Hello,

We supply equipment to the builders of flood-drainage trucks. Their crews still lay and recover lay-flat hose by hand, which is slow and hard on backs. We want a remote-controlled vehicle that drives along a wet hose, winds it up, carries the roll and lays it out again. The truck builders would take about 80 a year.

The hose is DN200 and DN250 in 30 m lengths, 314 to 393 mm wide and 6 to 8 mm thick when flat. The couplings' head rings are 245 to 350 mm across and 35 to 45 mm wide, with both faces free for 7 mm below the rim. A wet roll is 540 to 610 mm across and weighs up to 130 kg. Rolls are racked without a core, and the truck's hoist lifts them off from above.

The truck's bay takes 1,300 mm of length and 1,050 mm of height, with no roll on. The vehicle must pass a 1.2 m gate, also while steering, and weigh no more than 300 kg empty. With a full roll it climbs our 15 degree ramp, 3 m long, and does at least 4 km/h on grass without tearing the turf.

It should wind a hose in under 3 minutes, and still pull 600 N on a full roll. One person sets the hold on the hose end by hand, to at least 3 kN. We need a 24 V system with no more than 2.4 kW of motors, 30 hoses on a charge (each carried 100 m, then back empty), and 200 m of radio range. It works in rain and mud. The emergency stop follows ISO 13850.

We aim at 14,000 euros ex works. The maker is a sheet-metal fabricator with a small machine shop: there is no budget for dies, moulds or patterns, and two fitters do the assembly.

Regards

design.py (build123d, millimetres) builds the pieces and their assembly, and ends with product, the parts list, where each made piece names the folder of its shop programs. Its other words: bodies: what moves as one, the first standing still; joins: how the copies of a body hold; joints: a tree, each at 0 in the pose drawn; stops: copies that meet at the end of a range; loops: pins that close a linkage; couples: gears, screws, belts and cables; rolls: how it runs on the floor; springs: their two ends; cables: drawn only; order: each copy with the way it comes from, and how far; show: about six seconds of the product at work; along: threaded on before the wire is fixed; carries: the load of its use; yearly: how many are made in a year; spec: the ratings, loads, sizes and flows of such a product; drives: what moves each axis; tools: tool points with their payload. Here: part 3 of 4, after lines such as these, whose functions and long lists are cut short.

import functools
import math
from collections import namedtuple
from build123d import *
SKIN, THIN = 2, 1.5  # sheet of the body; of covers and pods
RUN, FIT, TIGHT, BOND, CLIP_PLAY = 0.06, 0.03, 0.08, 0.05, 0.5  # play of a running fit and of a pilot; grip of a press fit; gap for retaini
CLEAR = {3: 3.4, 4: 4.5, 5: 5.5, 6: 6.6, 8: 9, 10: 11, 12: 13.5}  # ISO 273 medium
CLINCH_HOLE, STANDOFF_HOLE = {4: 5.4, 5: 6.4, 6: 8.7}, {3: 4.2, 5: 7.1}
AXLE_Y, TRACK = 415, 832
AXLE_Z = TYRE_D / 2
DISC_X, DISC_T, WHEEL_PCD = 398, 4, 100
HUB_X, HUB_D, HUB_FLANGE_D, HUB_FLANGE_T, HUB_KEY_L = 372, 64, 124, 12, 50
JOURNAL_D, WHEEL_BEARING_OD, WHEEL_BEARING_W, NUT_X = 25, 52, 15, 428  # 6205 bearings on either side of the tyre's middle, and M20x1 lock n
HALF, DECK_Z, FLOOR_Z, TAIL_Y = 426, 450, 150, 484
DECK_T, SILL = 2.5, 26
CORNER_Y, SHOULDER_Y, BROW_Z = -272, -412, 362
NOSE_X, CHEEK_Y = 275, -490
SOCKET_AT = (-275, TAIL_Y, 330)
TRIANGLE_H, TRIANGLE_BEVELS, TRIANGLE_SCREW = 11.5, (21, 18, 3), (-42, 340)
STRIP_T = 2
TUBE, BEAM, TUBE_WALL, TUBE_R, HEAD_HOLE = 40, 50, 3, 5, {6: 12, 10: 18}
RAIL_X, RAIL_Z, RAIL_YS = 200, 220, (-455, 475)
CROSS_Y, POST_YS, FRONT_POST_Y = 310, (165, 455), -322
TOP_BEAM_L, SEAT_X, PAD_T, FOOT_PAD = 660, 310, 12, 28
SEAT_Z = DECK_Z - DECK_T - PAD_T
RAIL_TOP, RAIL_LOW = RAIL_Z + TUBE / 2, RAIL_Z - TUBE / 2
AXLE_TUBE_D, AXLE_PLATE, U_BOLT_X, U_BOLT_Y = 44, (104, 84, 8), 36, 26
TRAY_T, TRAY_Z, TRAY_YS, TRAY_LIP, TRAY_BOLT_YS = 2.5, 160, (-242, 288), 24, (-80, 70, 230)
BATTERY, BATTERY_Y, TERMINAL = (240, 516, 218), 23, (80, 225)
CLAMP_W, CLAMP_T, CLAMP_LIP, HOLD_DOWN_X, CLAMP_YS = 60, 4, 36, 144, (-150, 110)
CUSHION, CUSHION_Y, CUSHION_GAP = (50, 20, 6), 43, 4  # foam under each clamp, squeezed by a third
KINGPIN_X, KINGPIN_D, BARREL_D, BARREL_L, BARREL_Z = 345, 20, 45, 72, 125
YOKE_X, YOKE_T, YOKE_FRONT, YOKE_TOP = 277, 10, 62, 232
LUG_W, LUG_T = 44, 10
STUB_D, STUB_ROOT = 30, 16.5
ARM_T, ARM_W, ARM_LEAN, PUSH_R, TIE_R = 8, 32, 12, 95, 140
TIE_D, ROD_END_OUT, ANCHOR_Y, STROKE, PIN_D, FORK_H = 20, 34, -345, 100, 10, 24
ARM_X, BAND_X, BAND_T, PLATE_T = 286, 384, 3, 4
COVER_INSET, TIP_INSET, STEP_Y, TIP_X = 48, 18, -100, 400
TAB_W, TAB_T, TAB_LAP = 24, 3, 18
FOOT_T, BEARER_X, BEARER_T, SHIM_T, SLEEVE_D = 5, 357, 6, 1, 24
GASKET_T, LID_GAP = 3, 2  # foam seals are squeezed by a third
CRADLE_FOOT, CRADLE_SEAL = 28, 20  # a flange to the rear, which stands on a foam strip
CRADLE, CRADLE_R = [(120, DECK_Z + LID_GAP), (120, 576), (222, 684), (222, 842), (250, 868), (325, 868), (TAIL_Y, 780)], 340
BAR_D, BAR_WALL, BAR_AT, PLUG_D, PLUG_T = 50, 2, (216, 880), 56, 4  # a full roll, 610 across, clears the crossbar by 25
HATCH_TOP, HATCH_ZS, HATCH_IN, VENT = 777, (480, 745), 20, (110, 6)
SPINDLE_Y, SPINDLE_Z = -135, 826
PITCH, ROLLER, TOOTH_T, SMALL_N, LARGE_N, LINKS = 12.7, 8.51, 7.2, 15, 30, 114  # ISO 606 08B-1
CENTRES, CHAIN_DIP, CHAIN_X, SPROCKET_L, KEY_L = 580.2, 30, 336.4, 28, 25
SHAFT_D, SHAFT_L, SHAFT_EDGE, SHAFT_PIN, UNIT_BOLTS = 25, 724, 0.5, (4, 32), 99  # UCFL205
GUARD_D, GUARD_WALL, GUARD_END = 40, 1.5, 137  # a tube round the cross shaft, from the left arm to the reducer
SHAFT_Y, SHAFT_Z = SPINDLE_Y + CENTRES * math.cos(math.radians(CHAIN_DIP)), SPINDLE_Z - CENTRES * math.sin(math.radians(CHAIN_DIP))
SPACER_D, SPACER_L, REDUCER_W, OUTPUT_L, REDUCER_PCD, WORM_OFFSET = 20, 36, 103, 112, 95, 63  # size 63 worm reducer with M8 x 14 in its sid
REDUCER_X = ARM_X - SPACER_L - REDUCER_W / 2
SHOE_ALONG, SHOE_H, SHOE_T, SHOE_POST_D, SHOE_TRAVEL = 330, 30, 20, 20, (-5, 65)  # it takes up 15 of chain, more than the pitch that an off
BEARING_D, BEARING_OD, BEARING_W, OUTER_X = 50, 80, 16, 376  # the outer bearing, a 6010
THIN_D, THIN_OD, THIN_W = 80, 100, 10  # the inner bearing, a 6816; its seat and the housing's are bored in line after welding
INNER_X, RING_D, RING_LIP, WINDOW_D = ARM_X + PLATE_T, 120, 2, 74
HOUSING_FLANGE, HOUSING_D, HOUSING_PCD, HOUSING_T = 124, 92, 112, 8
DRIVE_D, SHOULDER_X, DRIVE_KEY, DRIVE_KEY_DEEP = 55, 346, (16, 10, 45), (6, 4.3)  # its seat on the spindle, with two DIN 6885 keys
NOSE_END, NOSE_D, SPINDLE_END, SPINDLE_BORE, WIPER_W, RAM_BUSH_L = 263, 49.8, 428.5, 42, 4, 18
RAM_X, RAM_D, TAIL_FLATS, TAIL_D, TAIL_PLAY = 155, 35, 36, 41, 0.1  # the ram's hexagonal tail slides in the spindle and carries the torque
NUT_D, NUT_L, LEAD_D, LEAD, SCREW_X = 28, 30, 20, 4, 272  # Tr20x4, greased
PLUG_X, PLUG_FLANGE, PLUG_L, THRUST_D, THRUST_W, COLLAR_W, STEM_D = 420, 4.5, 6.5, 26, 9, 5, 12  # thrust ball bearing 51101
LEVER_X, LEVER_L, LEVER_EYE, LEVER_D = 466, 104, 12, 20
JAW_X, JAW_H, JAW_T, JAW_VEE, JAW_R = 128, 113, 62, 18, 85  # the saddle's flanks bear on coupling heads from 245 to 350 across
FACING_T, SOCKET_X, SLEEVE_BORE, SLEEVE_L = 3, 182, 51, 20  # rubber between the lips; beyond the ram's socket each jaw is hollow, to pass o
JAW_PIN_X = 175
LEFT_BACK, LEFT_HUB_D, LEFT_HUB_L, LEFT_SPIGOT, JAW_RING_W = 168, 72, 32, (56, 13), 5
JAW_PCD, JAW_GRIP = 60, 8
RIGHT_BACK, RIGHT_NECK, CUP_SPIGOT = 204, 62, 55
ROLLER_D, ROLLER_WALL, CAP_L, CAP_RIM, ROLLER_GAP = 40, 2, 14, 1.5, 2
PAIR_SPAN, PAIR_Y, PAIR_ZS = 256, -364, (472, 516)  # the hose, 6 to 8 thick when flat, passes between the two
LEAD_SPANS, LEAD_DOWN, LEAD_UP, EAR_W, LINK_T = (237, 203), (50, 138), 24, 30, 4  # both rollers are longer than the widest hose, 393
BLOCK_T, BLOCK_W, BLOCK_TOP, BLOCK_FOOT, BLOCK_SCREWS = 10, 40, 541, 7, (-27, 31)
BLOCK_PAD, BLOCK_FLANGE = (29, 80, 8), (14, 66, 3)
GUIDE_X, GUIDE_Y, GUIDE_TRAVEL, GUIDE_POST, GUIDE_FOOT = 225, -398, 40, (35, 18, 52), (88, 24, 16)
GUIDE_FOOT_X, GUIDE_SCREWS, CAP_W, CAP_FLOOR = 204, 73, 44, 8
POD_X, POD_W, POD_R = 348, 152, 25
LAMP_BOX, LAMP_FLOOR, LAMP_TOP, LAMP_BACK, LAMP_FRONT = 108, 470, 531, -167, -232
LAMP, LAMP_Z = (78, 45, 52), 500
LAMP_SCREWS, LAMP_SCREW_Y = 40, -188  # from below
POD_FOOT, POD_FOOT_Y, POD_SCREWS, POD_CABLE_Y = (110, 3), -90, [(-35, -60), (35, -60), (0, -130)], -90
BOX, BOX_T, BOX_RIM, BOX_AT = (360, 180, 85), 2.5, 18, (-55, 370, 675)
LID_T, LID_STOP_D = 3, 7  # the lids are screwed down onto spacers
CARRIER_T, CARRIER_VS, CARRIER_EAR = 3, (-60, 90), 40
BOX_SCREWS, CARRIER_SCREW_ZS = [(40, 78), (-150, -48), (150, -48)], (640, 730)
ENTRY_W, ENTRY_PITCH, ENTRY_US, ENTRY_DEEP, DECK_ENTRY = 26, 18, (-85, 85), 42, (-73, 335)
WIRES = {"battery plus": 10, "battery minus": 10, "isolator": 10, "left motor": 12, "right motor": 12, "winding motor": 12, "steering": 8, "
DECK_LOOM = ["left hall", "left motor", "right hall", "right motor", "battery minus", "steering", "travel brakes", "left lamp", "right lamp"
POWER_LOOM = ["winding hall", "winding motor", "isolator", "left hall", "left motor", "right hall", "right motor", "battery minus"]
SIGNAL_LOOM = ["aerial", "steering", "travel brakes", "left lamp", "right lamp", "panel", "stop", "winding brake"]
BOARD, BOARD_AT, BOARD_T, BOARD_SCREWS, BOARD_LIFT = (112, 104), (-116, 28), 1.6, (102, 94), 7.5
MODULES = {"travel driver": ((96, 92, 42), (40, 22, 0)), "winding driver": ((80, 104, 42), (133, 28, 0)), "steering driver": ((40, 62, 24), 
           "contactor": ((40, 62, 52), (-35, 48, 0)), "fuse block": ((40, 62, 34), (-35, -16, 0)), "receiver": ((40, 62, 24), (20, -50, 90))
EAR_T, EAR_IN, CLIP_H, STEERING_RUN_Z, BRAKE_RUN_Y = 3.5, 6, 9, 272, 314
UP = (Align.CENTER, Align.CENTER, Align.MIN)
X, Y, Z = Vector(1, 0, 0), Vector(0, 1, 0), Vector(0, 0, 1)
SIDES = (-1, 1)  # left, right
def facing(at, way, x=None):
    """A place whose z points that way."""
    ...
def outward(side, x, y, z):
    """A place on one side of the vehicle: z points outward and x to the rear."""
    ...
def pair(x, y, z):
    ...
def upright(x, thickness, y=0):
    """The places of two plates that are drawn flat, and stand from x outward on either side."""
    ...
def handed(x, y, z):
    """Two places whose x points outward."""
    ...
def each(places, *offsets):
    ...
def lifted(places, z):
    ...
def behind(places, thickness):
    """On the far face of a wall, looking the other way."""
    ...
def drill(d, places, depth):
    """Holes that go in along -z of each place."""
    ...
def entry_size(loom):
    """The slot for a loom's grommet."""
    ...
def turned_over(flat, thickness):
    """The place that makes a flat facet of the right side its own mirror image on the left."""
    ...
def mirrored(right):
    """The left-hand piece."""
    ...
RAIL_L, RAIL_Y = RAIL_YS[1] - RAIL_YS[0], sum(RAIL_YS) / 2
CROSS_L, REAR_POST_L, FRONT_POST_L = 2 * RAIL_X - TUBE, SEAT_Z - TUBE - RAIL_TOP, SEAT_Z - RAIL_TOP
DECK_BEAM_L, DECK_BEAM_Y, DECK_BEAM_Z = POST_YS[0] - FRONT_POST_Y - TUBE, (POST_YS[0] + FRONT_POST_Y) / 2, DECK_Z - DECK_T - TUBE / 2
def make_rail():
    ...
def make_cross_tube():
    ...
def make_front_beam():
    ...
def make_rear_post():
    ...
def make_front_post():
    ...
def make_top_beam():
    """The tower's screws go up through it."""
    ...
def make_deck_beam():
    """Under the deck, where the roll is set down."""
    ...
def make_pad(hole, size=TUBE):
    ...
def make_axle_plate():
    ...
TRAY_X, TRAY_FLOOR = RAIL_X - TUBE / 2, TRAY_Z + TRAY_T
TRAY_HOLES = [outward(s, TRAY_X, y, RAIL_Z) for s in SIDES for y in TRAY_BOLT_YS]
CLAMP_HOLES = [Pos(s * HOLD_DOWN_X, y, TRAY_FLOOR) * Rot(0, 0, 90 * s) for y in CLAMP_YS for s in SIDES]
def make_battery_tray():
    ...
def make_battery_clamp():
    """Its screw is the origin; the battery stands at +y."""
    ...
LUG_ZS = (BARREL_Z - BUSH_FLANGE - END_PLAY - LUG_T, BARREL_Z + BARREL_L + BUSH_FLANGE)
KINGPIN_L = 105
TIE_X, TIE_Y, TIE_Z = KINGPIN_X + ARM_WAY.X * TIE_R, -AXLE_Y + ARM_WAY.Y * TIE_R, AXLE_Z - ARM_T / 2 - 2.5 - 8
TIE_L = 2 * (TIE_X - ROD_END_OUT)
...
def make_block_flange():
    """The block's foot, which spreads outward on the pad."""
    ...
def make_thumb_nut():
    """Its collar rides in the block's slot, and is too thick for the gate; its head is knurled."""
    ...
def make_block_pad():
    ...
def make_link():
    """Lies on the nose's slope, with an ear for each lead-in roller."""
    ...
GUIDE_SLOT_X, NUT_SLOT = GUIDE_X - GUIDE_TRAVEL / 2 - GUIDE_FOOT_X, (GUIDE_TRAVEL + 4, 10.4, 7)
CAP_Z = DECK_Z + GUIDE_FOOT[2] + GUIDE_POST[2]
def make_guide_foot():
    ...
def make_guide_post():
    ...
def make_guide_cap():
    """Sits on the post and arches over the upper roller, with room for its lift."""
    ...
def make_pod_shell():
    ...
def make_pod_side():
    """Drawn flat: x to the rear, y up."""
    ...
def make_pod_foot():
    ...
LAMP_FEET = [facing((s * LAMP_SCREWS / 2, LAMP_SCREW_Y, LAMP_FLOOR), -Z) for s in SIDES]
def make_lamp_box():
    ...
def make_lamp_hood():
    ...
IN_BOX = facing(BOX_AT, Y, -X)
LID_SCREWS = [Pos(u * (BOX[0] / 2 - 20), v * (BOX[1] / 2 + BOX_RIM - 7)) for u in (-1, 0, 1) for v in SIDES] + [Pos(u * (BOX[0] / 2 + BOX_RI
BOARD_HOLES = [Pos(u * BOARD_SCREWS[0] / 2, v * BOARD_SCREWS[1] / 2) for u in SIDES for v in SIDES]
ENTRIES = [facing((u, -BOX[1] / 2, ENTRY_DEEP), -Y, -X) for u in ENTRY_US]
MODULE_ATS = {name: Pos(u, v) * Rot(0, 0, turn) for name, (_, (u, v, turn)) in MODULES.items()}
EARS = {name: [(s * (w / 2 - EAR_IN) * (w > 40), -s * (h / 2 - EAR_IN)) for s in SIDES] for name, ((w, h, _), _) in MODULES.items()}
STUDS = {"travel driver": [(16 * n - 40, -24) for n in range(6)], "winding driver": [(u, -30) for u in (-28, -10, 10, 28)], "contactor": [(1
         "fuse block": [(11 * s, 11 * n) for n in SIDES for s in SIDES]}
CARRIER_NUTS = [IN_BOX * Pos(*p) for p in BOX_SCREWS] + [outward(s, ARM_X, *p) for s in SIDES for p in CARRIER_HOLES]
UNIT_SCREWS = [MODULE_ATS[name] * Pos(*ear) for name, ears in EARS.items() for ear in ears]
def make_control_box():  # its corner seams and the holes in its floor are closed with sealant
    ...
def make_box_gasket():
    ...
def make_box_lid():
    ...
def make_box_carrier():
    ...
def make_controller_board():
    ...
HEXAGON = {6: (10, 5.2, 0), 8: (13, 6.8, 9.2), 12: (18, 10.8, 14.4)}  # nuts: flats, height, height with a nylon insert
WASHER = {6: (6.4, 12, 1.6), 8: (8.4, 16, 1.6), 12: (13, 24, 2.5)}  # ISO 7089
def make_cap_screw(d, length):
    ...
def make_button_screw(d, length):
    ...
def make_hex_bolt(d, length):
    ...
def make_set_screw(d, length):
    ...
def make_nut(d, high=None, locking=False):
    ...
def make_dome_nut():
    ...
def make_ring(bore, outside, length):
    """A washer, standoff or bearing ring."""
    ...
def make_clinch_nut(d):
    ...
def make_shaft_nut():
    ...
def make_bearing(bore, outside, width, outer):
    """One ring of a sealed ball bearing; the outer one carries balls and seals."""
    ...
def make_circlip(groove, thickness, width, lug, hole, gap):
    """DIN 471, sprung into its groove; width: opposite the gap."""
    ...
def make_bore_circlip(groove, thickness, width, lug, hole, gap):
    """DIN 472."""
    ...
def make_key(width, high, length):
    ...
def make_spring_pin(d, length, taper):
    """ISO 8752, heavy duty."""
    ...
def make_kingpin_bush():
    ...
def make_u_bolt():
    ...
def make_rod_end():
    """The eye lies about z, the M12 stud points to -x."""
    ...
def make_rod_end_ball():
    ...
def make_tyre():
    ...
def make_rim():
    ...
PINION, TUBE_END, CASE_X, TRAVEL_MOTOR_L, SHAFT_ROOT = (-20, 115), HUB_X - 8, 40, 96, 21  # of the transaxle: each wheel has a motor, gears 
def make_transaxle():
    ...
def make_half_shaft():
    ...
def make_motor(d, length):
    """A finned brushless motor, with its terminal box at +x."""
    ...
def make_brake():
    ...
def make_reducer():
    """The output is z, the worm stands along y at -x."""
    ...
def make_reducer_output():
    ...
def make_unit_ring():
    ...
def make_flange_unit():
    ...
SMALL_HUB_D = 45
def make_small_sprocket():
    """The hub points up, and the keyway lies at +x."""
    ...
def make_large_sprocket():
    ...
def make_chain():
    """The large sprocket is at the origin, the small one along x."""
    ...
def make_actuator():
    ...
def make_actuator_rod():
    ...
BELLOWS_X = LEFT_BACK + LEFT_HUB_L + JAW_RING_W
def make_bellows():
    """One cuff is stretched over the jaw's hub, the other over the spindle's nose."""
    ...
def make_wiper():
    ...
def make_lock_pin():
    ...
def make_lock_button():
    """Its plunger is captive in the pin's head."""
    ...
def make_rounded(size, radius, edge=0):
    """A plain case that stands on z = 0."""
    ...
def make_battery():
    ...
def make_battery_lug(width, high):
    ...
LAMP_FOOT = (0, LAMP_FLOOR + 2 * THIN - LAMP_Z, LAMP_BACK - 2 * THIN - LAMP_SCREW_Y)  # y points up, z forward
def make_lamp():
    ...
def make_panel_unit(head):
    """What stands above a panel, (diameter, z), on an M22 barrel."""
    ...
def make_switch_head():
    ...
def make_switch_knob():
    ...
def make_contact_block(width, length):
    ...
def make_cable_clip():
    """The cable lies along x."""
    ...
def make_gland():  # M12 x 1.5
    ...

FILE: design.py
def make_grommet(loom):
    """Rubber cable entry in a wall whose outer face is z = 0."""
    length, width = entry_size(loom)
    with BuildPart() as grommet:
        for z, high, more in ((0, 2.2, 6), (-BOX_T, BOX_T, 0), (-BOX_T - 2.2, 2.2, 4)):
            with BuildSketch(Plane.XY.offset(z)):
                SlotOverall(length + more, width + more)
            extrude(amount=high)
        for name, place in zip(loom, GridLocations(ENTRY_PITCH, 0, len(loom), 1).locations):
            drill(WIRES.get(name, 5), [place * Pos(0, 0, 3)], 10)
    return grommet.part


def make_module(name):
    """A cased unit on a base with two screw holes, and its terminal studs."""
    width, length, high = MODULES[name][0]
    with BuildPart() as unit:
        add(make_rounded((width, length, EAR_T), 3))
        add(make_rounded((width, length - 2 * EAR_IN - 14, high), 3))
        with Locations(EARS[name]):
            Hole(CLEAR[4] / 2)
        for u, v in STUDS.get(name, ()):
            with Locations((u, v, high)):
                Cylinder(4.5, 8, align=UP)
    return unit.part


# ---------------------------------------------------------------- places; of two, the left one comes first

HERE = Location()
KINGPINS = handed(KINGPIN_X, -AXLE_Y, 0)
FRONT_AXLE, REAR_AXLE = pair(0, -AXLE_Y, AXLE_Z), pair(0, AXLE_Y, AXLE_Z)
AXLES = FRONT_AXLE + REAR_AXLE
WHEEL_BEARINGS = each(FRONT_AXLE, Pos(0, 0, HUB_X), Pos(0, 0, NUT_X - WHEEL_BEARING_W))
U_BOLTS = [Pos(s * RAIL_X + n * U_BOLT_X, AXLE_Y, AXLE_Z) for s in SIDES for n in SIDES]
PINION_AT = Vector(0, AXLE_Y + PINION[0], AXLE_Z + PINION[1])
TRAVEL_MOTORS = [facing(PINION_AT + X * s * CASE_X, X * s, Z) for s in SIDES]
TRAVEL_BRAKES = [facing(PINION_AT + X * s * (CASE_X + TRAVEL_MOTOR_L), X * s, Y * s) for s in SIDES]
ROD_ENDS = handed(TIE_X, TIE_Y, TIE_Z)
ACTUATOR = facing(ANCHOR, Z, PUSH - ANCHOR)
ACTUATOR_EYES = [Pos(ANCHOR), Pos(PUSH)]
TERMINALS = [Pos(s * TERMINAL[0], BATTERY_Y + TERMINAL[1], TRAY_FLOOR + BATTERY[2] + 6) for s in SIDES]

DECK_XS, POWER_XS, SIGNAL_XS = ({name: x + ENTRY_PITCH * (n - (len(loom) - 1) / 2) for n, name in enumerate(loom)}
                                for loom, x in ((DECK_LOOM, DECK_ENTRY[0]), (POWER_LOOM, BOX_AT[0] - ENTRY_US[1]), (SIGNAL_LOOM, BOX_AT[0] - ENTRY_US[0])))
RISERS = {"aerial": (655, 722), "panel": (655, 722), "stop": (677, 744), "winding brake": (655, 722)}  # the heights of their clips on the carrier
CLIPS = [*(facing((s * POD_X, y, DECK_Z - DECK_T), -Z, Y) for s in SIDES for y in (40, 190)),
         facing((TUBE / 2 - RAIL_X, POST_YS[0], STEERING_RUN_Z), X, Y), *(facing((-RAIL_X, y, RAIL_TOP), Z, Y) for y in (-160, 0)), Pos(0, BRAKE_RUN_Y, RAIL_TOP),
         *(facing((SIGNAL_XS[name], BOX_AT[1] - CARRIER_T, z), -Y, Z) for name, zs in RISERS.items() for z in zs)]

BROWS = [Vector(s * (NOSE_X - HALF), SHOULDER_Y - CORNER_Y).normalized() for s in SIDES]
STRIP_PLACES = [facing(Vector(s * HALF, CORNER_Y, DECK_Z) - way.cross(Z) * s * STRIP_T / 2, way.cross(Z), way) for s, way in zip(SIDES, BROWS)]
TRIANGLE_SCREWS = pair(HALF + TRIANGLE_H, *TRIANGLE_SCREW)
SOCKET = facing(SOCKET_AT, Y, X)

TAB_NUTS = behind(cover_screws(-1) + cover_screws(1) + HATCH_SCREWS, THIN + TAB_T)

SPINDLES = pair(0, SPINDLE_Y, SPINDLE_Z)
CROSS_SHAFT = facing((0, SHAFT_Y, SHAFT_Z), X, CHAIN_WAY)
SMALL_SPROCKETS = [facing((s * CHAIN_X, SHAFT_Y, SHAFT_Z), X * s, CHAIN_WAY) for s in SIDES]
UNIT_BOLT_PLACES = [outward(s, INNER_X, *p) for s in SIDES for p in UNIT_HOLES]
REDUCER_SCREWS = [outward(1, INNER_X, *p) for p in REDUCER_HOLES]
WIND_MOTOR, WIND_MOTOR_L = facing((REDUCER_X, SHAFT_Y - WORM_OFFSET, SHAFT_Z + 95), Z, -X), 150
SHOE_SCREWS = pair(BEARER_X + BEARER_T, SHOE_AT.Y, SHOE_AT.Z)
LOCK_PIN = facing((JAW_PIN_X, SPINDLE_Y - JAW_T / 2, SPINDLE_Z), -Y, Z)

ROLLER_ATS = {"pair": [Vector(0, PAIR_Y, z) for z in PAIR_ZS], **{k: [(ON_SLOPE * Pos(0, -down, LEAD_UP)).position] for k, down in zip(("upper", "lower"), LEAD_DOWN)}}
ROLLER_ENDS = [outward(s, ROLLERS[k][0], p.Y, p.Z) for k, ats in ROLLER_ATS.items() for p in ats for s in SIDES]
AXLE_NUTS = [outward(s, sum(ROLLERS[k]), p.Y, p.Z) for k, (p, *_) in ROLLER_ATS.items() for s in SIDES]
THUMB_NUTS = pair(PAIR_SPAN, PAIR_Y, PAIR_ZS[1])
BLOCK_X = PAIR_SPAN + BLOCK_T / 2
GUIDES = [Pos(s * GUIDE_X, GUIDE_Y, 0) for s in SIDES]
PODS = [Pos(s * POD_X, 0, 0) for s in SIDES]
LAMP_WALLS = each(PODS, facing((0, LAMP_BACK, LAMP_Z), Y, X))
BOX_FLOOR = IN_BOX * Pos(0, 0, BOX_T)
LID_SEATS = lifted(each([IN_BOX], *LID_SCREWS), BOX[2])
BOARD_POSTS = each([IN_BOX * Pos(*BOARD_AT)], *BOARD_HOLES)
BOARD_Z = BOX_T + BOARD_LIFT


def rollers(which, x):
    return [facing(p + X * x, X, Y) for p in ROLLER_ATS[which]]


if __name__ == "__main__":
    assembly = Compound(children=[
        *([facing((s * RAIL_X, RAIL_Y, RAIL_Z), Y, X * s) for s in SIDES] * make_rail()),  # Rail
        *([outward(1, 0, CROSS_Y, RAIL_Z), outward(1, 0, SPINDLE_Y, DECK_BEAM_Z)] * make_cross_tube()),  # Cross tube
        outward(1, 0, -AXLE_Y, FLOOR_Z + BEAM / 2) * make_front_beam(),  # Front beam-1
        *([Pos(s * RAIL_X, y, RAIL_TOP + REAR_POST_L / 2) for s in SIDES for y in POST_YS] * make_rear_post()),  # Rear post
        *([Pos(s * RAIL_X, FRONT_POST_Y, RAIL_TOP + FRONT_POST_L / 2) for s in SIDES] * make_front_post()),  # Front post

        *([outward(1, 0, y, SEAT_Z - TUBE / 2) for y in POST_YS] * make_top_beam()),  # Top beam
        *([facing((s * RAIL_X, DECK_BEAM_Y, DECK_BEAM_Z), Y, X) for s in SIDES] * make_deck_beam()),  # Deck beam
        *(lifted(SEATS, SEAT_Z - DECK_Z) * make_pad(CLEAR[10])),  # Tower pad
        *(lifted(FRONT_SEATS, SEAT_Z - DECK_Z) * make_pad(6)),  # Deck pad
        *([Pos(s * RAIL_X, AXLE_Y, RAIL_LOW - AXLE_PLATE[2]) for s in SIDES] * make_axle_plate()),  # Axle plate
        *(upright(YOKE_X, YOKE_T, -AXLE_Y) * make_yoke_plate()),  # Yoke plate
        *(each(KINGPINS, *(Pos(0, 0, z) for z in LUG_ZS)) * make_yoke_lug()),  # Yoke lug
        Pos(ANCHOR) * make_anchor_tab(),  # Anchor tab-1
        HERE * make_battery_tray(),  # Battery tray-1
        *(behind(TRAY_HOLES + CLAMP_HOLES, TRAY_T) * make_clinch_nut(6)),  # Tray nut
        *(lifted(TRAY_HOLES, TUBE_WALL) * make_cap_screw(6, 12)),  # Tray screw
        Pos(0, BATTERY_Y, TRAY_FLOOR) * make_battery(),  # Battery-1
        *(CLAMP_HOLES * make_battery_clamp()),  # Battery clamp
        *(each(CLAMP_HOLES, Pos(0, CUSHION_Y, BATTERY[2] + CUSHION_GAP - CUSHION[2])) * make_rounded(CUSHION, 2)),  # Battery cushion
        *(lifted(CLAMP_HOLES, CLAMP_T) * make_cap_screw(6, 12)),  # Hold-down screw
        TERMINALS[1] * make_battery_lug(44, 18),  # Main fuse-1
        TERMINALS[0] * make_battery_lug(22, 8),  # Battery lug-1
        TERMINALS[1] * Pos(0, 0, 18) * make_cap_screw(8, 30),  # Fuse screw-1
        TERMINALS[0] * Pos(0, 0, 8) * make_cap_screw(8, 20),  # Lug screw-1

        *(lifted(KINGPINS, BARREL_Z) * make_knuckle_barrel()),  # Knuckle barrel
        *(lifted(FRONT_AXLE, KINGPIN_X + STUB_ROOT) * make_stub_axle()),  # Stub axle
        *([Pos(s * KINGPIN_X, -AXLE_Y, AXLE_Z) * Rot(0, 0, 90 + s * ARM_LEAN) for s in SIDES] * make_steering_arm()),  # Steering arm
        *(each(KINGPINS, Pos(0, 0, BARREL_Z) * Rot(180, 0, 0), Pos(0, 0, BARREL_Z + BARREL_L)) * make_kingpin_bush()),  # Kingpin bush
        *(lifted(KINGPINS, LUG_ZS[1] + LUG_T - KINGPIN_L) * make_kingpin()),  # Kingpin
        *(each(KINGPINS, *(facing(((KINGPIN_D - RUN) / 2 + 12, 0, z + LUG_T / 2), X) for z in LUG_ZS)) * make_set_screw(5, 12)),  # Kingpin screw
        *(lifted(KINGPINS, LUG_ZS[0] - 2 * CLIP_PLAY - 1.25) * make_circlip(19, 1.2, 2.6, 4, 2, 3.6)),  # Kingpin circlip
        outward(1, 0, TIE_Y, TIE_Z) * make_tie_rod(),  # Tie rod-1
        *(pair(TIE_L / 2, TIE_Y, TIE_Z) * make_nut(12, 6)),  # Jam nut
        *(ROD_ENDS * make_rod_end()),  # Rod end
        *(ROD_ENDS * make_rod_end_ball()),  # Rod end ball
        *(lifted(ROD_ENDS, 8) * make_ring(*WASHER[12])),  # Rod end washer
        *(lifted(ROD_ENDS, AXLE_Z + ARM_T / 2 - TIE_Z) * make_cap_screw(12, 45)),  # Rod end screw
        *(behind(ROD_ENDS, 8) * make_nut(12, locking=True)),  # Rod end nut
        ACTUATOR * make_actuator(),  # Steering actuator-1
        ACTUATOR * make_actuator_rod(),  # Actuator rod-1
        *(lifted(ACTUATOR_EYES, -FORK_H / 2 - 4) * make_actuator_pin()),  # Actuator pin
        *(lifted(ACTUATOR_EYES, FORK_H / 2) * make_ring(PIN_D, 16, CLIP_PLAY)),  # Pin shim
        *(lifted(ACTUATOR_EYES, -FORK_H / 2 - 1.05) * make_circlip(9.6, 1, 1.8, 3.3, 1.5, 2.4)),  # Pin circlip
        *(lifted(FRONT_AXLE, HUB_X) * make_front_hub()),  # Front hub
        *(WHEEL_BEARINGS * make_bearing(JOURNAL_D, WHEEL_BEARING_OD, WHEEL_BEARING_W, False)),  # Wheel bearing inner
        *(WHEEL_BEARINGS * make_bearing(JOURNAL_D, WHEEL_BEARING_OD, WHEEL_BEARING_W, True)),  # Wheel bearing outer
        *(lifted(FRONT_AXLE, HUB_X + WHEEL_BEARING_W) * make_hub_spacer()),  # Hub spacer
        Pos(0, AXLE_Y, AXLE_Z) * make_transaxle(),  # Transaxle-1
        *(TRAVEL_MOTORS * make_motor(126, TRAVEL_MOTOR_L)),  # Travel motor
        *(TRAVEL_BRAKES * make_brake()),  # Travel brake
        *(lifted(REAR_AXLE, SHAFT_ROOT) * make_half_shaft()),  # Half shaft
        *(U_BOLTS * make_u_bolt()),  # U-bolt
        *(each(U_BOLTS, *(Pos(0, s * U_BOLT_Y, RAIL_LOW - AXLE_Z) for s in SIDES)) * make_nut(8, locking=True)),  # U-bolt nut
        *(each(REAR_AXLE, key_place(JOURNAL_D / 2 - 4, HUB_X + HUB_L / 2)) * make_key(8, 7, HUB_KEY_L)),  # Hub key
        *(lifted(REAR_AXLE, HUB_X) * make_rear_hub()),  # Rear hub
        *(lifted(AXLES, NUT_X) * make_shaft_nut()),  # Hub nut
        *(lifted(AXLES, TRACK / 2) * make_rim()),  # Rim
        *(lifted(AXLES, TRACK / 2) * make_tyre()),  # Tyre
        *(each(lifted(AXLES, DISC_X + DISC_T), *WHEEL_BOLTS) * make_hex_bolt(10, 16)),  # Wheel bolt

        HERE * make_deck(),  # Deck-1
        HERE * make_tail(),  # Tail-1
        HERE * make_nose(),  # Nose-1
        HERE * mirrored(make_side()),  # Left side-1
        HERE * make_side(),  # Right side-1
        HERE * mirrored(make_wheel_well()),  # Left wheel well-1
        HERE * make_wheel_well(),  # Right wheel well-1
        *([turned_over(ROOF[0], SKIN), HERE] * make_well_roof()),  # Well roof
        HERE * mirrored(make_fender()),  # Left fender-1
        HERE * make_fender(),  # Right fender-1
        HERE * mirrored(make_arch_liner()),  # Left arch liner-1
        HERE * make_arch_liner(),  # Right arch liner-1
        *((behind(BLOCK_HOLES, DECK_T) + behind(LINK_HOLES + BELLY_HOLES, SKIN)) * make_clinch_nut(5)),  # Body nut
        *(behind(FUSE_LID_SCREWS, DECK_T) * make_clinch_nut(4)),  # Fuse lid nut
        Pos(0, 0, DECK_Z) * make_fuse_gasket(),  # Fuse gasket-1
        *(FUSE_LID_SCREWS * make_ring(4.3, LID_STOP_D, LID_GAP)),  # Fuse lid spacer
        Pos(0, 0, DECK_Z + LID_GAP) * make_fuse_lid(),  # Fuse lid-1
        *(lifted(FUSE_LID_SCREWS, LID_GAP + LID_T) * make_button_screw(4, 10)),  # Fuse lid screw
        *(CLIPS * make_cable_clip()),  # Cable clip
        *(pair(HALF - SKIN, *TRIANGLE_SCREW) * make_ring(5, STANDOFF_HOLE[5], 12)),  # Triangle standoff
        HERE * mirrored(make_triangle()),  # Left triangle-1
        HERE * make_triangle(),  # Right triangle-1
        *(TRIANGLE_SCREWS * make_button_screw(5, 10)),  # Triangle screw
        *(STRIP_PLACES * make_corner_strip("upper")),  # Upper strip
        *(STRIP_PLACES * make_corner_strip("lower")),  # Lower strip
        Pos(0, 0, FLOOR_Z) * make_belly_plate(),  # Belly plate-1
        *(lifted(BELLY_HOLES, THIN) * make_button_screw(5, 10)),  # Belly screw
        *(FRONT_SEATS * make_button_screw(6, 16)),  # Deck screw
        SOCKET * make_panel_unit([(30, 0), (30, 3), (26, 3), (26, 8)]),  # Charging socket-1
        *(behind([SOCKET], SKIN) * make_contact_block(30, 30)),  # Socket back
        Pos(*DECK_ENTRY, DECK_Z) * make_grommet(DECK_LOOM),  # Deck entry-1
        *(POD_CABLES * make_gland()),  # Cable gland
        *(behind(POD_CABLES, DECK_T) * make_nut(12, 5)),  # Gland nut

        upright(ARM_X, PLATE_T)[0] * make_arm_plate(-1),  # Left arm plate-1
        upright(ARM_X, PLATE_T)[1] * make_arm_plate(1),  # Right arm plate-1
        HERE * make_arm_band(-1),  # Left arm band-1
        HERE * make_arm_band(1),  # Right arm band-1
        *([Pos(0, 0, DECK_Z + FOOT_T) * Rot(0, 180, 0), Pos(0, 0, DECK_Z)] * make_arm_foot()),  # Arm foot
        *(upright(BEARER_X, BEARER_T) * make_bearing_plate()),  # Bearing plate
        *(lifted(SPINDLES, INNER_X) * make_bearing_ring()),  # Bearing ring
        *(pair(INNER_X, *BAR_AT) * make_tie_sleeve()),  # Tie sleeve
        HERE * make_cradle(),  # Cradle-1
        Pos(0, CRADLE[0][0] + CRADLE_FOOT - CRADLE_SEAL / 2 - 2, CRADLE[0][1] - GASKET_T) * make_rounded((2 * ARM_X, CRADLE_SEAL, GASKET_T), 0.5),  # Cradle seal-1
        outward(1, GUARD_END - GUARD_L / 2, SHAFT_Y, SHAFT_Z) * make_shaft_guard(),  # Shaft guard-1
        *((bevel_tabs(-1) + bevel_tabs(1)) * make_bevel_tab()),  # Bevel tab
        *((rear_tabs(-1) + rear_tabs(1)) * make_rear_tab()),  # Rear tab
        *([facing((s * ARM_X, TAIL_Y - THIN, z), Y, Z * s) for s in SIDES for z in HATCH_ZS] * make_hatch_tab()),  # Hatch tab
        *(TAB_NUTS * make_clinch_nut(5)),  # Tab nut
        *(lifted(SEATS, FOOT_T) * make_pad(10, FOOT_PAD)),  # Foot pad
        *(behind(SEATS, DECK_T + PAD_T + TUBE_WALL) * make_cap_screw(10, 35)),  # Tower screw
        HERE * make_hatch(),  # Hatch-1
        *(HATCH_SCREWS * make_button_screw(5, 8)),  # Hatch screw
        HERE * mirrored(make_arm_cover()),  # Left arm cover-1
        HERE * make_arm_cover(),  # Right arm cover-1
        HERE * mirrored(make_cover_recess()),  # Left cover recess-1
        HERE * make_cover_recess(),  # Right cover recess-1
        HERE * mirrored(make_cover_tip()),  # Left cover tip-1
        HERE * make_cover_tip(),  # Right cover tip-1
        *([turned_over(COVER_CORNER[0], THIN), HERE] * make_cover_corner()),  # Cover corner
        *(lifted(SPINDLES, TIP_X) * make_clamp_boss()),  # Clamp boss
        *((cover_screws(-1) + cover_screws(1)) * make_button_screw(5, 8)),  # Cover screw
        outward(1, 0, *BAR_AT) * make_crossbar(),  # Crossbar-1
        *(pair(ARM_X - BAR_PLUG.outside[-1][1], *BAR_AT) * make_crossbar_plug()),  # Crossbar plug
        *(pair(BEARER_X + BEARER_T, *BAR_AT) * make_cap_screw(10, 100)),  # Crossbar screw

        outward(1, REDUCER_X, SHAFT_Y, SHAFT_Z) * make_reducer(),  # Reducer-1
        CROSS_SHAFT * Pos(0, 0, REDUCER_X) * make_reducer_output(),  # Reducer output-1
        WIND_MOTOR * make_motor(110, WIND_MOTOR_L),  # Winding motor-1
        WIND_MOTOR * Pos(0, 0, WIND_MOTOR_L) * make_brake(),  # Winding brake-1
        *(lifted(REDUCER_SCREWS, -PLATE_T - SPACER_L) * make_spacer()),  # Spacer
        *(REDUCER_SCREWS * make_ring(*WASHER[8])),  # Reducer washer
        *(lifted(REDUCER_SCREWS, WASHER[8][2]) * make_cap_screw(8, 55)),  # Reducer screw
        CROSS_SHAFT * make_cross_shaft(),  # Cross shaft-1
        CROSS_SHAFT * facing((0, SHAFT_PIN[1] / 2, SHAFT_PIN_X), Y, Z) * make_spring_pin(*SHAFT_PIN, 0.75),  # Shaft pin-1
        CROSS_SHAFT * key_place(SHAFT_D / 2 - 4, REDUCER_X) * make_key(8, 7, SHAFT_KEYS[1][1]),  # Reducer key-1
        *([CROSS_SHAFT * key_place(SHAFT_D / 2 - 4, x) for x, _ in SHAFT_KEYS[::2]] * make_key(8, 7, KEY_L)),  # Shaft key
        *(pair(INNER_X, SHAFT_Y, SHAFT_Z) * make_flange_unit()),  # Flange unit
        *(pair(INNER_X + 1.7, SHAFT_Y, SHAFT_Z) * make_unit_ring()),  # Flange unit ring
        *(lifted(UNIT_BOLT_PLACES, 14) * make_ring(*WASHER[12])),  # Unit washer
        *(lifted(UNIT_BOLT_PLACES, 14 + WASHER[12][2]) * make_hex_bolt(12, 40)),  # Unit bolt
        *(behind(UNIT_BOLT_PLACES, PLATE_T) * make_nut(12, locking=True)),  # Unit nut
        *(SMALL_SPROCKETS * make_small_sprocket()),  # Small sprocket
        *(each(SMALL_SPROCKETS, facing((SHAFT_D / 2 + 3 + 8, 0, SPROCKET_L / 2), X)) * make_set_screw(6, 8)),  # Sprocket screw
        *(lifted(SPINDLES, THIN_X) * make_sprocket_hub()),  # Sprocket hub
        *(behind(SPINDLES, -CHAIN_X) * make_large_sprocket()),  # Large sprocket
        *(each(lifted(SPINDLES, FLANGE_X + TOOTH_T), *SPROCKET_SCREWS) * make_cap_screw(6, 16)),  # Flange screw
        *(lifted(SPINDLES, THIN_X) * make_bearing(THIN_D, THIN_OD, THIN_W, False)),  # Hub bearing inner
        *(lifted(SPINDLES, THIN_X) * make_bearing(THIN_D, THIN_OD, THIN_W, True)),  # Hub bearing outer
        *([facing((s * CHAIN_X, SPINDLE_Y, SPINDLE_Z), X, CHAIN_WAY) for s in SIDES] * make_chain()),  # Chain
        *([facing(SHOE_AT + X * (s * CHAIN_X - SHOE_T / 2), X, RUN_WAY) for s in SIDES] * make_chain_shoe()),  # Chain shoe
        *(pair(SHOE_X, SHOE_AT.Y, SHOE_AT.Z) * make_shoe_post()),  # Shoe post
        *(SHOE_SCREWS * make_ring(*WASHER[8])),  # Shoe washer
        *(lifted(SHOE_SCREWS, WASHER[8][2]) * make_cap_screw(8, 25)),  # Shoe screw
        *(lifted(SPINDLES, NOSE_END) * make_spindle()),  # Spindle
        *(lifted(SPINDLES, OUTER_X) * make_bearing(BEARING_D, BEARING_OD, BEARING_W, False)),  # Spindle bearing inner
        *(lifted(SPINDLES, OUTER_X) * make_bearing(BEARING_D, BEARING_OD, BEARING_W, True)),  # Spindle bearing outer
        *(each(SPINDLES, *DRIVE_KEYS) * make_key(*DRIVE_KEY)),  # Spindle key
        *(lifted(SPINDLES, NOSE_END) * make_wiper()),  # Wiper
        *(lifted(SPINDLES, NOSE_END + WIPER_W) * make_ram_bush()),  # Ram bush
        *(lifted(SPINDLES, BEARER_X + BEARER_T) * make_housing_shim()),  # Housing shim
        *(lifted(SPINDLES, HOUSING_X) * make_bearing_housing()),  # Bearing housing
        *(each(lifted(SPINDLES, BEARER_X + BEARER_T + SHIM_T + HOUSING_T), *HOUSING_SCREWS) * make_cap_screw(6, 16)),  # Housing screw
        *(lifted(SPINDLES, RAM_X) * make_ram()),  # Ram
        *(lifted(SPINDLES, RAM_NUT_X) * make_ram_nut()),  # Ram nut
        *(each(SPINDLES, Pos(0, 0, SCREW_X) * Rot(0, 0, 90)) * make_clamp_screw()),  # Clamp screw
        *(lifted(SPINDLES, PLUG_X - THRUST_W) * make_ring(STEM_D, THRUST_D, THRUST_W - 3)),  # Thrust bearing race
        *(lifted(SPINDLES, PLUG_X - 3) * make_ring(STEM_D + 1, THRUST_D, 3)),  # Thrust bearing seat
        *(lifted(SPINDLES, PLUG_X) * make_end_plug()),  # End plug
        *(lifted(SPINDLES, PLUG_X + PLUG_FLANGE + 0.05) * make_bore_circlip(44.5, 1.75, 4.1, 5.9, 2.5, 7.1)),  # Plug circlip
        *(lifted(SPINDLES, PLUG_X + PLUG_L) * make_ring(STEM_D, 18, 1.5)),  # Stem washer
        *(lifted(SPINDLES, STEM_CLIP_X + 0.05) * make_circlip(11.5, 1, 1.8, 3.3, 1.7, 3.3)),  # Stem circlip
        SPINDLES[0] * facing((-LEVER_EYE, 0, LEVER_X), X, Z) * make_clamp_lever(),  # Clamp lever-1
        SPINDLES[0] * Pos(0, 0, KEY_X) * Rot(0, 0, 90) * make_lever_key(),  # Lever key-1
        *(lifted(SPINDLES, JAW_X + FACING_BACK) * make_jaw_facing()),  # Jaw facing
        SPINDLES[0] * Pos(0, 0, JAW_X) * make_left_jaw(),  # Left jaw-1
        SPINDLES[0] * Pos(0, 0, LEFT_BACK) * make_jaw_hub(),  # Jaw hub-1
        *(behind(each(SPINDLES[:1], *JAW_SCREWS), JAW_GRIP - LEFT_BACK) * make_cap_screw(6, 16)),  # Jaw screw
        facing((-JAW_PIN_X, SPINDLE_Y + 30, SPINDLE_Z), Y, Z) * make_spring_pin(PIN_D, 60, 2.2),  # Hub pin-1
        SPINDLES[0] * Pos(0, 0, LEFT_BACK + LEFT_HUB_L) * make_jaw_ring(),  # Jaw ring-1
        SPINDLES[0] * Pos(0, 0, BELLOWS_X) * make_bellows(),  # Bellows-1
        SPINDLES[1] * Pos(0, 0, JAW_X) * make_right_jaw(),  # Right jaw-1
        SPINDLES[1] * Pos(0, 0, RIGHT_BACK - SLEEVE_L) * make_jaw_cup(),  # Jaw cup-1
        LOCK_PIN * make_lock_pin(),  # Lock pin-1
        LOCK_PIN * make_lock_button(),  # Lock pin button-1

        *(rollers("pair", -tube_length("pair") / 2) * make_roller_tube("pair")),  # Pinch roller
        *(rollers("upper", -tube_length("upper") / 2) * make_roller_tube("upper")),  # Upper roller
        *(rollers("lower", -tube_length("lower") / 2) * make_roller_tube("lower")),  # Lower roller
        *(rollers("pair", -axle_shape("pair").outside[-1][1] / 2) * make_roller_axle("pair")),  # Pinch axle
        *(rollers("upper", -axle_shape("upper").outside[-1][1] / 2) * make_roller_axle("upper")),  # Upper axle
        *(rollers("lower", -axle_shape("lower").outside[-1][1] / 2) * make_roller_axle("lower")),  # Lower axle
        *(lifted(ROLLER_ENDS, -ROLLER_GAP - CAP_RIM - CAP_L) * make_roller_cap()),  # Roller cap
        *(lifted(ROLLER_ENDS, -ROLLER_GAP - 8) * make_bearing(12, 28, 8, False)),  # Roller bearing inner
        *(lifted(ROLLER_ENDS, -ROLLER_GAP - 8) * make_bearing(12, 28, 8, True)),  # Roller bearing outer
        *(lifted(ROLLER_ENDS, -ROLLER_GAP) * make_ring(12, 18, 1.5)),  # Roller washer
        *(AXLE_NUTS * make_dome_nut()),  # Axle nut
        *(THUMB_NUTS * make_thumb_nut()),  # Thumb nut
        *([Pos(-BLOCK_X, PAIR_Y, BLOCK_Z) * Rot(0, 180, 0), Pos(BLOCK_X, PAIR_Y, DECK_Z)] * make_block_pad()),  # Block pad
        *([outward(1, s * BLOCK_X, PAIR_Y, BLOCK_Z) for s in SIDES] * make_end_block()),  # End block
        *([Pos(-BLOCK_X, PAIR_Y, BLOCK_Z + BLOCK_FLANGE[2]) * Rot(0, 180, 0), Pos(BLOCK_X, PAIR_Y, BLOCK_Z)] * make_block_flange()),  # Block flange
        *(lifted(BLOCK_HOLES, BLOCK_PAD[2] + BLOCK_FOOT) * make_cap_screw(5, 20)),  # Block screw
        ON_SLOPE * mirrored(make_link()),  # Left link-1
        ON_SLOPE * make_link(),  # Right link-1
        *(lifted(LINK_HOLES, LINK_T) * make_button_screw(5, 10)),  # Link screw
        *(handed(GUIDE_FOOT_X, GUIDE_Y, DECK_Z) * make_guide_foot()),  # Guide foot
        *(behind(GUIDE_HOLES, DECK_T) * make_button_screw(5, 10)),  # Foot screw
        *(lifted(GUIDES, CAP_Z - GUIDE_POST[2]) * make_guide_post()),  # Guide post
        *(lifted(GUIDES, CAP_Z) * make_guide_cap()),  # Guide cap
        *(lifted(GUIDES, CAP_Z + CAP_FLOOR) * make_cap_screw(6, 75)),  # Guide screw
        *(lifted(GUIDES, DECK_Z + NUT_SLOT[2] - HEXAGON[6][1]) * make_nut(6)),  # Guide nut

        *(PODS * make_pod_shell()),  # Pod shell
        *(each(PODS, *(outward(1, s * (POD_W - THIN) / 2, 0, 0) for s in SIDES)) * make_pod_side()),  # Pod side
        *(lifted(PODS, DECK_Z) * make_pod_foot()),  # Pod foot
        *(PODS * make_lamp_box()),  # Lamp box
        *(PODS * make_lamp_hood()),  # Lamp hood
        *(behind(LAMP_WALLS, 2 * THIN) * make_lamp()),  # Lamp
        *(behind(LAMP_WALLS, 2 * THIN + LAMP[2] - 2) * make_rounded((*LAMP[:2], 2), 11, 1)),  # Lamp lens
        *(each(PODS, *LAMP_FEET) * make_cap_screw(5, 10)),  # Lamp screw
        *(behind(POD_HOLES, DECK_T) * make_button_screw(6, 10)),  # Pod screw
        *(lifted(POD_HOLES, POD_FOOT[1]) * make_clinch_nut(6)),  # Pod nut

        HERE * make_box_carrier(),  # Box carrier-1
        *([outward(s, INNER_X, *p) for s in SIDES for p in CARRIER_HOLES] * make_cap_screw(6, 12)),  # Carrier screw
        *(behind(CARRIER_NUTS, CARRIER_T) * make_clinch_nut(6)),  # Carrier nut
        IN_BOX * make_control_box(),  # Control box-1
        *([BOX_FLOOR * Pos(*p) for p in BOX_SCREWS] * make_button_screw(6, 10)),  # Box screw
        IN_BOX * ENTRIES[0] * make_grommet(SIGNAL_LOOM),  # Signal entry-1
        IN_BOX * ENTRIES[1] * make_grommet(POWER_LOOM),  # Power entry-1
        *(BOARD_POSTS * make_ring(3, STANDOFF_HOLE[3], BOARD_Z)),  # Board standoff
        IN_BOX * Pos(*BOARD_AT, BOARD_Z) * make_controller_board(),  # Controller board-1
        *(lifted(BOARD_POSTS, BOARD_Z + BOARD_T) * make_cap_screw(3, 8)),  # Board screw
        BOX_FLOOR * MODULE_ATS["travel driver"] * make_module("travel driver"),  # Travel driver-1
        BOX_FLOOR * MODULE_ATS["winding driver"] * make_module("winding driver"),  # Winding driver-1
        BOX_FLOOR * MODULE_ATS["steering driver"] * make_module("steering driver"),  # Steering driver-1
        BOX_FLOOR * MODULE_ATS["contactor"] * make_module("contactor"),  # Contactor-1
        BOX_FLOOR * MODULE_ATS["fuse block"] * make_module("fuse block"),  # Fuse block-1
        BOX_FLOOR * MODULE_ATS["receiver"] * make_module("receiver"),  # Receiver-1
        *(lifted(each([BOX_FLOOR], *UNIT_SCREWS), EAR_T) * make_cap_screw(4, 10)),  # Module screw
        *(behind(each([BOX_FLOOR], *UNIT_SCREWS), BOX_T) * make_clinch_nut(4)),  # Module nut
        IN_BOX * Pos(0, 0, BOX[2]) * make_box_gasket(),  # Box gasket-1
        *(behind(LID_SEATS, BOX_T) * make_clinch_nut(4)),  # Lid nut
        *(LID_SEATS * make_ring(4.3, LID_STOP_D, LID_GAP)),  # Lid spacer
        IN_BOX * Pos(0, 0, BOX[2] + LID_GAP) * make_box_lid(),  # Box lid-1
        *(lifted(LID_SEATS, LID_GAP + LID_T) * make_button_screw(4, 10)),  # Lid screw
        *(SWITCHES * make_switch_head()),  # Switch head
        *(lifted(SWITCHES, 12) * make_switch_knob()),  # Switch knob
        *(behind(SWITCHES[:1], SKIN) * make_contact_block(50, 62)),  # Isolator
        *(behind(SWITCHES[1:], SKIN) * make_contact_block(36, 42)),  # Selector contacts
        BEACON * make_panel_unit([(29, 0), (29, 4), (25, 4), (25, 28), (22, 30)]),  # Status lamp-1
        *(behind([BEACON], SKIN) * make_contact_block(30, 36)),  # Lamp holder
        STOP * make_panel_unit([(30, 0), (30, 10), (22, 10), (22, 16), (40, 16), (40, 23), (34, 27), (18, 30)]),  # Stop button-1
        *(behind([STOP], SKIN) * make_contact_block(30, 30)),  # Stop contacts
        AERIAL * make_panel_unit([(40, 0), (40, 8), (34, 14)]),  # Aerial-1
        *(behind([AERIAL], SKIN) * make_contact_block(28, 18)),  # Aerial base
    ])


# ---------------------------------------------------------------- the product

STEEL, S355, SHEET, C45, STAINLESS, ALUMINIUM = "mild steel S235", "structural steel S355", "steel DC01", "steel C45", "stainless steel 304", "aluminium 6061-T6"
RED, YELLOW, BLACK, PALE, DARK, ZINC = "#a8121a paint", "#d9cf2a paint", "#1e1f22 paint", "#d5d9e4 paint", "blackened steel", "zinc steel"
HANDS = ("left", "right")
MADE = {
    (S355, BLACK): "Rail, Cross tube, Front beam, Rear post, Front post, Top beam, Deck beam, Yoke lug, Stub axle, Steering arm",
    (STEEL, BLACK): "Tower pad, Deck pad, Axle plate, Anchor tab, Battery clamp, Knuckle barrel, End block, Block flange, Left link, Right link, Clamp lever, Jaw hub, Jaw cup",
    (C45, PALE): "Front hub, Rear hub",
    (STEEL, "#55585c paint"): "Yoke plate",
    (SHEET, BLACK): "Battery tray, Belly plate, Pod shell, Pod side, Pod foot, Lamp box",
    (SHEET, RED): "Deck, Tail, Nose, Left side, Right side, Left wheel well, Right wheel well, Well roof, Left fender, Right fender, Left arch liner, Right arch liner, Cradle, Hatch, "
                  "Left arm cover, Right arm cover, Left cover recess, Right cover recess, Left cover tip, Right cover tip, Cover corner, Clamp boss",
    (S355, RED): "Left arm band, Right arm band, Bearing plate",
    (STEEL, RED): "Left arm plate, Right arm plate, Arm foot, Foot pad, Bearing ring, Tie sleeve, Shaft guard, Bevel tab, Rear tab, Hatch tab",
    (SHEET, YELLOW): "Left triangle, Right triangle",
    ("acrylic", "#d9cf2a plastic"): "Upper strip, Lower strip",
    (STEEL, ZINC): "Tie rod, Spacer, Shoe post, Box carrier",
    (STEEL, DARK): "Bearing housing, Hub spacer",
    (C45, DARK): "Kingpin, Actuator pin, Cross shaft, Spindle, Sprocket hub",
    (STAINLESS, "stainless steel"): "Crossbar, Crossbar plug, Housing shim, Pinch roller, Upper roller, Lower roller, Pinch axle, Upper axle, Lower axle, Thumb nut, Lamp hood",
    ("stainless steel 420", "stainless steel"): "Clamp screw, Ram, Lever key",
    (ALUMINIUM, "#2b2c2f anodised aluminium"): "Left jaw, Right jaw, Guide post",
    (ALUMINIUM, "#e0a010 paint"): "Block pad, Guide foot",
    (ALUMINIUM, "anodised aluminium"): "Guide cap",
    ("aluminium 5052-H32", "aluminium"): "Control box, Box lid, Fuse lid",
    ("phosphor bronze", "bronze"): "Ram nut, Ram bush, End plug",
    ("brass C360", "brass"): "Jaw ring",
    ("acetal (POM)", "black plastic"): "Roller cap, Chain shoe",
    ("foam", "black rubber"): "Box gasket, Fuse gasket",
    ("rubber EPDM", "#232426 rubber"): "Jaw facing",
    ("FR4", "green plastic"): "Controller board"}
STANDARD = {
    "CLINCH M6": "Tray nut, Pod nut, Carrier nut", "CLINCH M5": "Body nut, Tab nut", "CLINCH M4": "Module nut, Lid nut, Fuse lid nut", "STANDOFF M5x12": "Triangle standoff", "STANDOFF M3x10": "Board standoff",
    "ISO4762 M3x8": "Board screw", "ISO4762 M4x10": "Module screw", "ISO4762 M5x10": "Lamp screw", "ISO4762 M5x20": "Block screw",
    "ISO4762 M6x16": "Housing screw, Flange screw, Jaw screw", "ISO4762 M6x12": "Tray screw, Hold-down screw, Carrier screw", "ISO4762 M6x75": "Guide screw", "ISO4762 M8x20": "Lug screw", "ISO4762 M8x30": "Fuse screw",
    "ISO4762 M8x55": "Reducer screw", "ISO4762 M8x25": "Shoe screw", "ISO4762 M10x35": "Tower screw", "ISO4762 M10x100": "Crossbar screw", "ISO4762 M12x45": "Rod end screw",
    "ISO7380 M4x10": "Lid screw, Fuse lid screw", "ISO7380 M5x8": "Cover screw, Hatch screw", "ISO7380 M5x10": "Triangle screw, Belly screw, Link screw, Foot screw",
    "ISO7380 M6x10": "Pod screw, Box screw", "ISO7380 M6x16": "Deck screw", "ISO4017 M10x16": "Wheel bolt", "ISO4017 M12x40": "Unit bolt", "ISO4026 M5x12": "Kingpin screw", "ISO4026 M6x8": "Sprocket screw",
    "ISO4032 M6": "Guide nut", "ISO4035 M12": "Jam nut", "ISO7040 M8": "U-bolt nut", "ISO7040 M12": "Rod end nut, Unit nut", "DIN1587 M8": "Axle nut",
    "ISO7089 M8": "Shoe washer, Reducer washer", "ISO7089 M12": "Rod end washer, Unit washer",
    "BEARING 6205": "Wheel bearing inner, Wheel bearing outer", "BEARING 6001": "Roller bearing inner, Roller bearing outer"}
BLACK_SCREWS = ("Cover screw", "Hatch screw", "Triangle screw", "Block screw", "Deck screw")
WHEEL, TRANSAXLE = "pneumatic wheel 340 x 118 with tube and valve, on a steel rim, 4 bolts on 100, 180 kg", "twin-motor transaxle 24 V, 2 x 800 W brushless, 38:1, with a spring brake on each motor"
GEARMOTOR, STEERING = "worm gear motor 24 V 600 W brushless, size 63, 50:1, bore 25, with spring brake", "linear actuator 24 V 120 W, 2 kN, 30 mm/s, stroke 100, potentiometer, end switches"
ROD_END, UNIT, BIG_BEARING = "rod end SA12T/K, male M12", "flange bearing unit UCFL205, with set screws", "ball bearing 6010-2RS, 50 x 80 x 16"
THIN_BEARING, THRUST_BEARING = "ball bearing 6816-2RS, 80 x 100 x 10", "single-direction ball thrust bearing 51101, greased, bore 12, 26 across, 9 high"
WORK_LAMP, LOCK, SWITCH = "LED work lamp 24 V 18 W, IP67", "ball lock pin 10 x 62 with push button", "rotary switch head 22 mm, IP65"


def thread(male, d, pitch, a, b):
    return {"male": male, "d": d, "pitch": pitch, "from": list(a), "to": list(b)}


def bought(name, material, finish, grams, *threads, **more):
    return {"bought": name, "material": material, "finish": finish, "grams": grams, **({"threads": list(threads)} if threads else {}), **more}


BARREL_THREAD, BLOCK_THREAD = thread(True, 22, 1.5, (0, 0, 0), (0, 0, -16)), thread(False, 22, 1.5, (0, 0, 0), (0, 0, 16))
BOUGHT = {
    "Battery": bought("LiFePO4 battery 24 V 100 Ah with protection board and thermistor", "ABS", "#30343a plastic", 21000,
                      *(thread(False, 8, 1.25, (s * TERMINAL[0], TERMINAL[1], BATTERY[2] + 6), (s * TERMINAL[0], TERMINAL[1], BATTERY[2] - 10)) for s in SIDES)),
    "Main fuse": bought("battery terminal fuse block 58 V with lugs: 150 A main fuse, 25 A charging fuse", "copper", "red plastic", 110),
    "Battery lug": bought("cable lug 25 mm2 M8 with boot", "copper", "black plastic", 30),
    "Battery cushion": bought("self-adhesive EPDM foam pad 50 x 20 x 6", "foam", "black rubber", 1),
    "Kingpin bush": bought("flanged sintered bush 20 x 26 x 20", "sintered bronze", "bronze", 35),
    "Pin shim": bought("shim washer DIN 988 10 x 16 x 0.5", STAINLESS, "stainless steel", 0.5),  # chosen to suit the fork, 0.2 to 0.8 thick
    "Kingpin circlip": bought("shaft circlip DIN 471 20 x 1.2, groove 19 x 1.3", "spring steel", DARK, 1.3),
    "Pin circlip": bought("shaft circlip DIN 471 10 x 1, groove 9.6 x 1.1", "spring steel", DARK, 0.35),
    "Stem circlip": bought("shaft circlip DIN 471 12 x 1, groove 11.5 x 1.1", "spring steel", DARK, 0.5),
    "Shaft pin": bought("slotted spring pin ISO 8752 4 x 32, heavy duty, 11.24 kN", "spring steel", DARK, 2),
    "Plug circlip": bought("bore circlip DIN 472 42 x 1.75, groove 44.5 x 1.85", "spring steel", DARK, 5.4),
    "Rod end": bought(ROD_END, C45, ZINC, 75, thread(True, 12, 1.75, (-21, 0, 0), (-54, 0, 0))),
    "Rod end ball": bought(ROD_END, "bearing steel 100Cr6", "ground steel", 20),
    "Steering actuator": bought(STEERING, ALUMINIUM, BLACK, 2100),
    "Actuator rod": bought(STEERING, STAINLESS, "stainless steel", 600),
    "Transaxle": bought(TRANSAXLE, "aluminium A380", "aluminium", 10500),
    "Travel motor": bought(TRANSAXLE, "aluminium A380", BLACK, 4800),
    "Travel brake": bought(TRANSAXLE, STEEL, ZINC, 1100),
    "Half shaft": bought(TRANSAXLE, "alloy steel 42CrMo4", "ground steel", 2200, thread(True, 20, 1, (0, 0, NUT_X - SHAFT_ROOT - 1), (0, 0, NUT_X - SHAFT_ROOT + 12))),
    "U-bolt": bought("U-bolt M8 for tube 44", STEEL, ZINC, 66, *(thread(True, 8, 1.25, (0, s * U_BOLT_Y, 20), (0, s * U_BOLT_Y, 44)) for s in SIDES)),
    "Hub key": bought("parallel key DIN6885 A 8 x 7 x 50, steel C45", C45, "bright steel", 21),
    "Shaft key": bought("parallel key DIN6885 A 8 x 7 x 25, steel C45", C45, "bright steel", 10),
    "Reducer key": bought("parallel key DIN6885 A 8 x 7 x 50, steel C45", C45, "bright steel", 21),
    "Spindle key": bought("parallel key DIN6885 A 16 x 10 x 45, steel C45", C45, "bright steel", 52),
    "Hub nut": bought("self-locking shaft nut GUK M20x1", STEEL, ZINC, 30, thread(False, 20, 1, (0, 0, 0), (0, 0, 9.6))),
    "Rim": bought(WHEEL, STEEL, PALE, 2600),
    "Tyre": bought(WHEEL, "rubber", "#232426 rubber", 3400),
    "Charging socket": bought("charging socket 29 V 20 A, 22 mm, with cap", "PA6", "black plastic", 25, BARREL_THREAD),
    "Socket back": bought("screw-on terminal shell of the charging socket", "PA6", "black plastic", 25, BLOCK_THREAD),
    "Deck entry": bought("cable entry grommet, 10 cables", "rubber EPDM", "black rubber", 30),
    "Signal entry": bought("cable entry grommet, 8 signal cables", "rubber EPDM", "black rubber", 30),
    "Power entry": bought("cable entry grommet, 8 power cables", "rubber EPDM", "black rubber", 30),
    "Cable clip": bought("self-adhesive cable clip for cable 5 to 8", "PA6", "black plastic", 3),
    **dict.fromkeys(("Lid spacer", "Fuse lid spacer"), bought("spacer ring 4.3 x 7 x 2", STAINLESS, "stainless steel", 0.4)),
    "Cradle seal": bought("self-adhesive EPDM foam tape 20 x 3", "foam", "black rubber", 5),
    "Cable gland": bought("cable gland M12x1.5 for cable 3 to 6.5, IP68", "PA6", "black plastic", 4, thread(True, 12, 1.5, (0, 0, 0), (0, 0, -9))),
    "Gland nut": bought("lock nut M12x1.5 for cable glands", "PA6", "black plastic", 1, thread(False, 12, 1.5, (0, 0, 0), (0, 0, 5))),
    "Reducer": bought(GEARMOTOR, "aluminium A380", "#35608f paint", 4400, *(thread(False, 8, 1.25, (y - SHAFT_Y, z - SHAFT_Z, REDUCER_W / 2), (y - SHAFT_Y, z - SHAFT_Z, REDUCER_W / 2 - 14)) for y, z in REDUCER_HOLES)),
    "Reducer output": bought(GEARMOTOR, C45, "ground steel", 1800),
    "Winding motor": bought(GEARMOTOR, "aluminium A380", BLACK, 5400),
    "Winding brake": bought(GEARMOTOR, STEEL, ZINC, 1100),
    "Flange unit": bought(UNIT, "cast iron", "#2f5d46 paint", 490),
    "Flange unit ring": bought(UNIT, "bearing steel 100Cr6", "ground steel", 110),
    "Small sprocket": bought("sprocket 08B-1, 15 teeth, bore 25, keyway 8", C45, DARK, 300, thread(False, 6, 1, (SMALL_HUB_D / 2, 0, SPROCKET_L / 2), (SHAFT_D / 2 + 3.3, 0, SPROCKET_L / 2))),
    "Large sprocket": bought("plate sprocket 08B-1, 30 teeth, bored 76, with 6 holes on 92", C45, DARK, 340),
    "Chain": bought(f"roller chain 08B-1, simplex, {LINKS} pitches, with connecting link", C45, DARK, 1000),
    "Spindle bearing inner": bought(BIG_BEARING, "bearing steel 100Cr6", "ground steel", 100),
    "Spindle bearing outer": bought(BIG_BEARING, "bearing steel 100Cr6", "ground steel", 160),
    "Hub bearing inner": bought(THIN_BEARING, "bearing steel 100Cr6", "ground steel", 62),
    "Hub bearing outer": bought(THIN_BEARING, "bearing steel 100Cr6", "ground steel", 90),
    "Thrust bearing race": bought(THRUST_BEARING, "bearing steel 100Cr6", "ground steel", 14),
    "Thrust bearing seat": bought(THRUST_BEARING, "bearing steel 100Cr6", "ground steel", 8),
    "Wiper": bought("rod wiper 35 x 42 x 4", "rubber NBR", "black rubber", 4),
    **dict.fromkeys(("Roller washer", "Stem washer"), bought("support washer DIN 988 12 x 18 x 1.5", STAINLESS, "stainless steel", 1.7)),
    "Hub pin": bought("slotted spring pin ISO 8752 10 x 60, heavy duty, 70.16 kN", "spring steel", DARK, 22),
    "Bellows": bought("rod bellows, cuffs 56 and 50, 65 across, 35 to 150 long", "rubber NBR", "black rubber", 60),
    "Lock pin": bought(LOCK, STAINLESS, BLACK, 65),
    "Lock pin button": bought(LOCK, "PA6", "#22b04a plastic", 2),
    "Lamp": bought(WORK_LAMP, "aluminium A380", BLACK, 260, *(thread(False, 5, 0.8, p, p + Y * 10) for p in (Vector(LAMP_FOOT) + X * s * LAMP_SCREWS / 2 for s in SIDES))),
    "Lamp lens": bought(WORK_LAMP, "PC", "#d6d4d6 plastic", 10),
    "Travel driver": bought("two-channel brushless motor driver 24 V 2 x 45 A, 80 A peak, with Hall inputs, current limit and RS-485", ALUMINIUM, "#2b2c2f anodised aluminium", 560),
    "Winding driver": bought("brushless motor driver 24 V 45 A, 80 A peak, with Hall input, torque mode and RS-485", ALUMINIUM, "#2b2c2f anodised aluminium", 420),
    "Steering driver": bought("DC servo driver 24 V 12 A, with potentiometer input, current limit and RS-485", ALUMINIUM, "#2b2c2f anodised aluminium", 70),
    "Fuse block": bought("two-way blade fuse block 32 V, with fuses of 10 A and 15 A", "PA6", "black plastic", 55),
    "Contactor": bought("DC contactor 24 V 200 A, coil 6 W", "PA6", "black plastic", 260),
    "Receiver": bought("radio receiver 433 MHz 5 V, 300 m, serial output", "ABS", "grey plastic", 60),
    "Switch head": bought(SWITCH, "PA6", "#c8403a plastic", 30, BARREL_THREAD),
    "Switch knob": bought(SWITCH, "PA6", "#22282e plastic", 10),
    "Isolator": bought("battery isolator contact block 48 V 150 A", "PA6", "black plastic", 190, BLOCK_THREAD),
    "Selector contacts": bought("selector contact block 24 V 6 A", "PA6", "grey plastic", 45, BLOCK_THREAD),
    "Status lamp": bought("amber signal lens 22 mm", "PC", "#e8940c plastic", 18, BARREL_THREAD),
    "Lamp holder": bought("LED signal module 24 V 0.5 W", "PA6", "grey plastic", 20, BLOCK_THREAD),
    "Stop button": bought("emergency stop mushroom head 22 mm, latching", "PA6", "#e8541c plastic", 35, BARREL_THREAD),
    "Stop contacts": bought("emergency stop contact block 24 V 6 A, two contacts, normally closed", "PA6", "grey plastic", 25, BLOCK_THREAD),
    "Aerial": bought("puck aerial 433 MHz, 22 mm stud", "ABS", "black plastic", 40, BARREL_THREAD),
    "Aerial base": bought("screw-on aerial base with coaxial socket", "PA6", "black plastic", 15, BLOCK_THREAD)}

PIECES = {**{name: {"folder": name.lower().replace(" ", "_"), "material": material, "finish": finish} for (material, finish), names in MADE.items() for name in names.split(", ")},
          **{name: {"bought": size, **({"finish": DARK} if name in BLACK_SCREWS else {})} for size, names in STANDARD.items() for name in names.split(", ")}, **BOUGHT}
PIECES["Clamp screw"]["threads"] = [thread(True, LEAD_D, LEAD, (0, 0, 0), (0, 0, COLLAR_X - SCREW_X - 8))]
PIECES["Ram nut"]["threads"] = [thread(False, LEAD_D, LEAD, (0, 0, 0), (0, 0, NUT_L))]
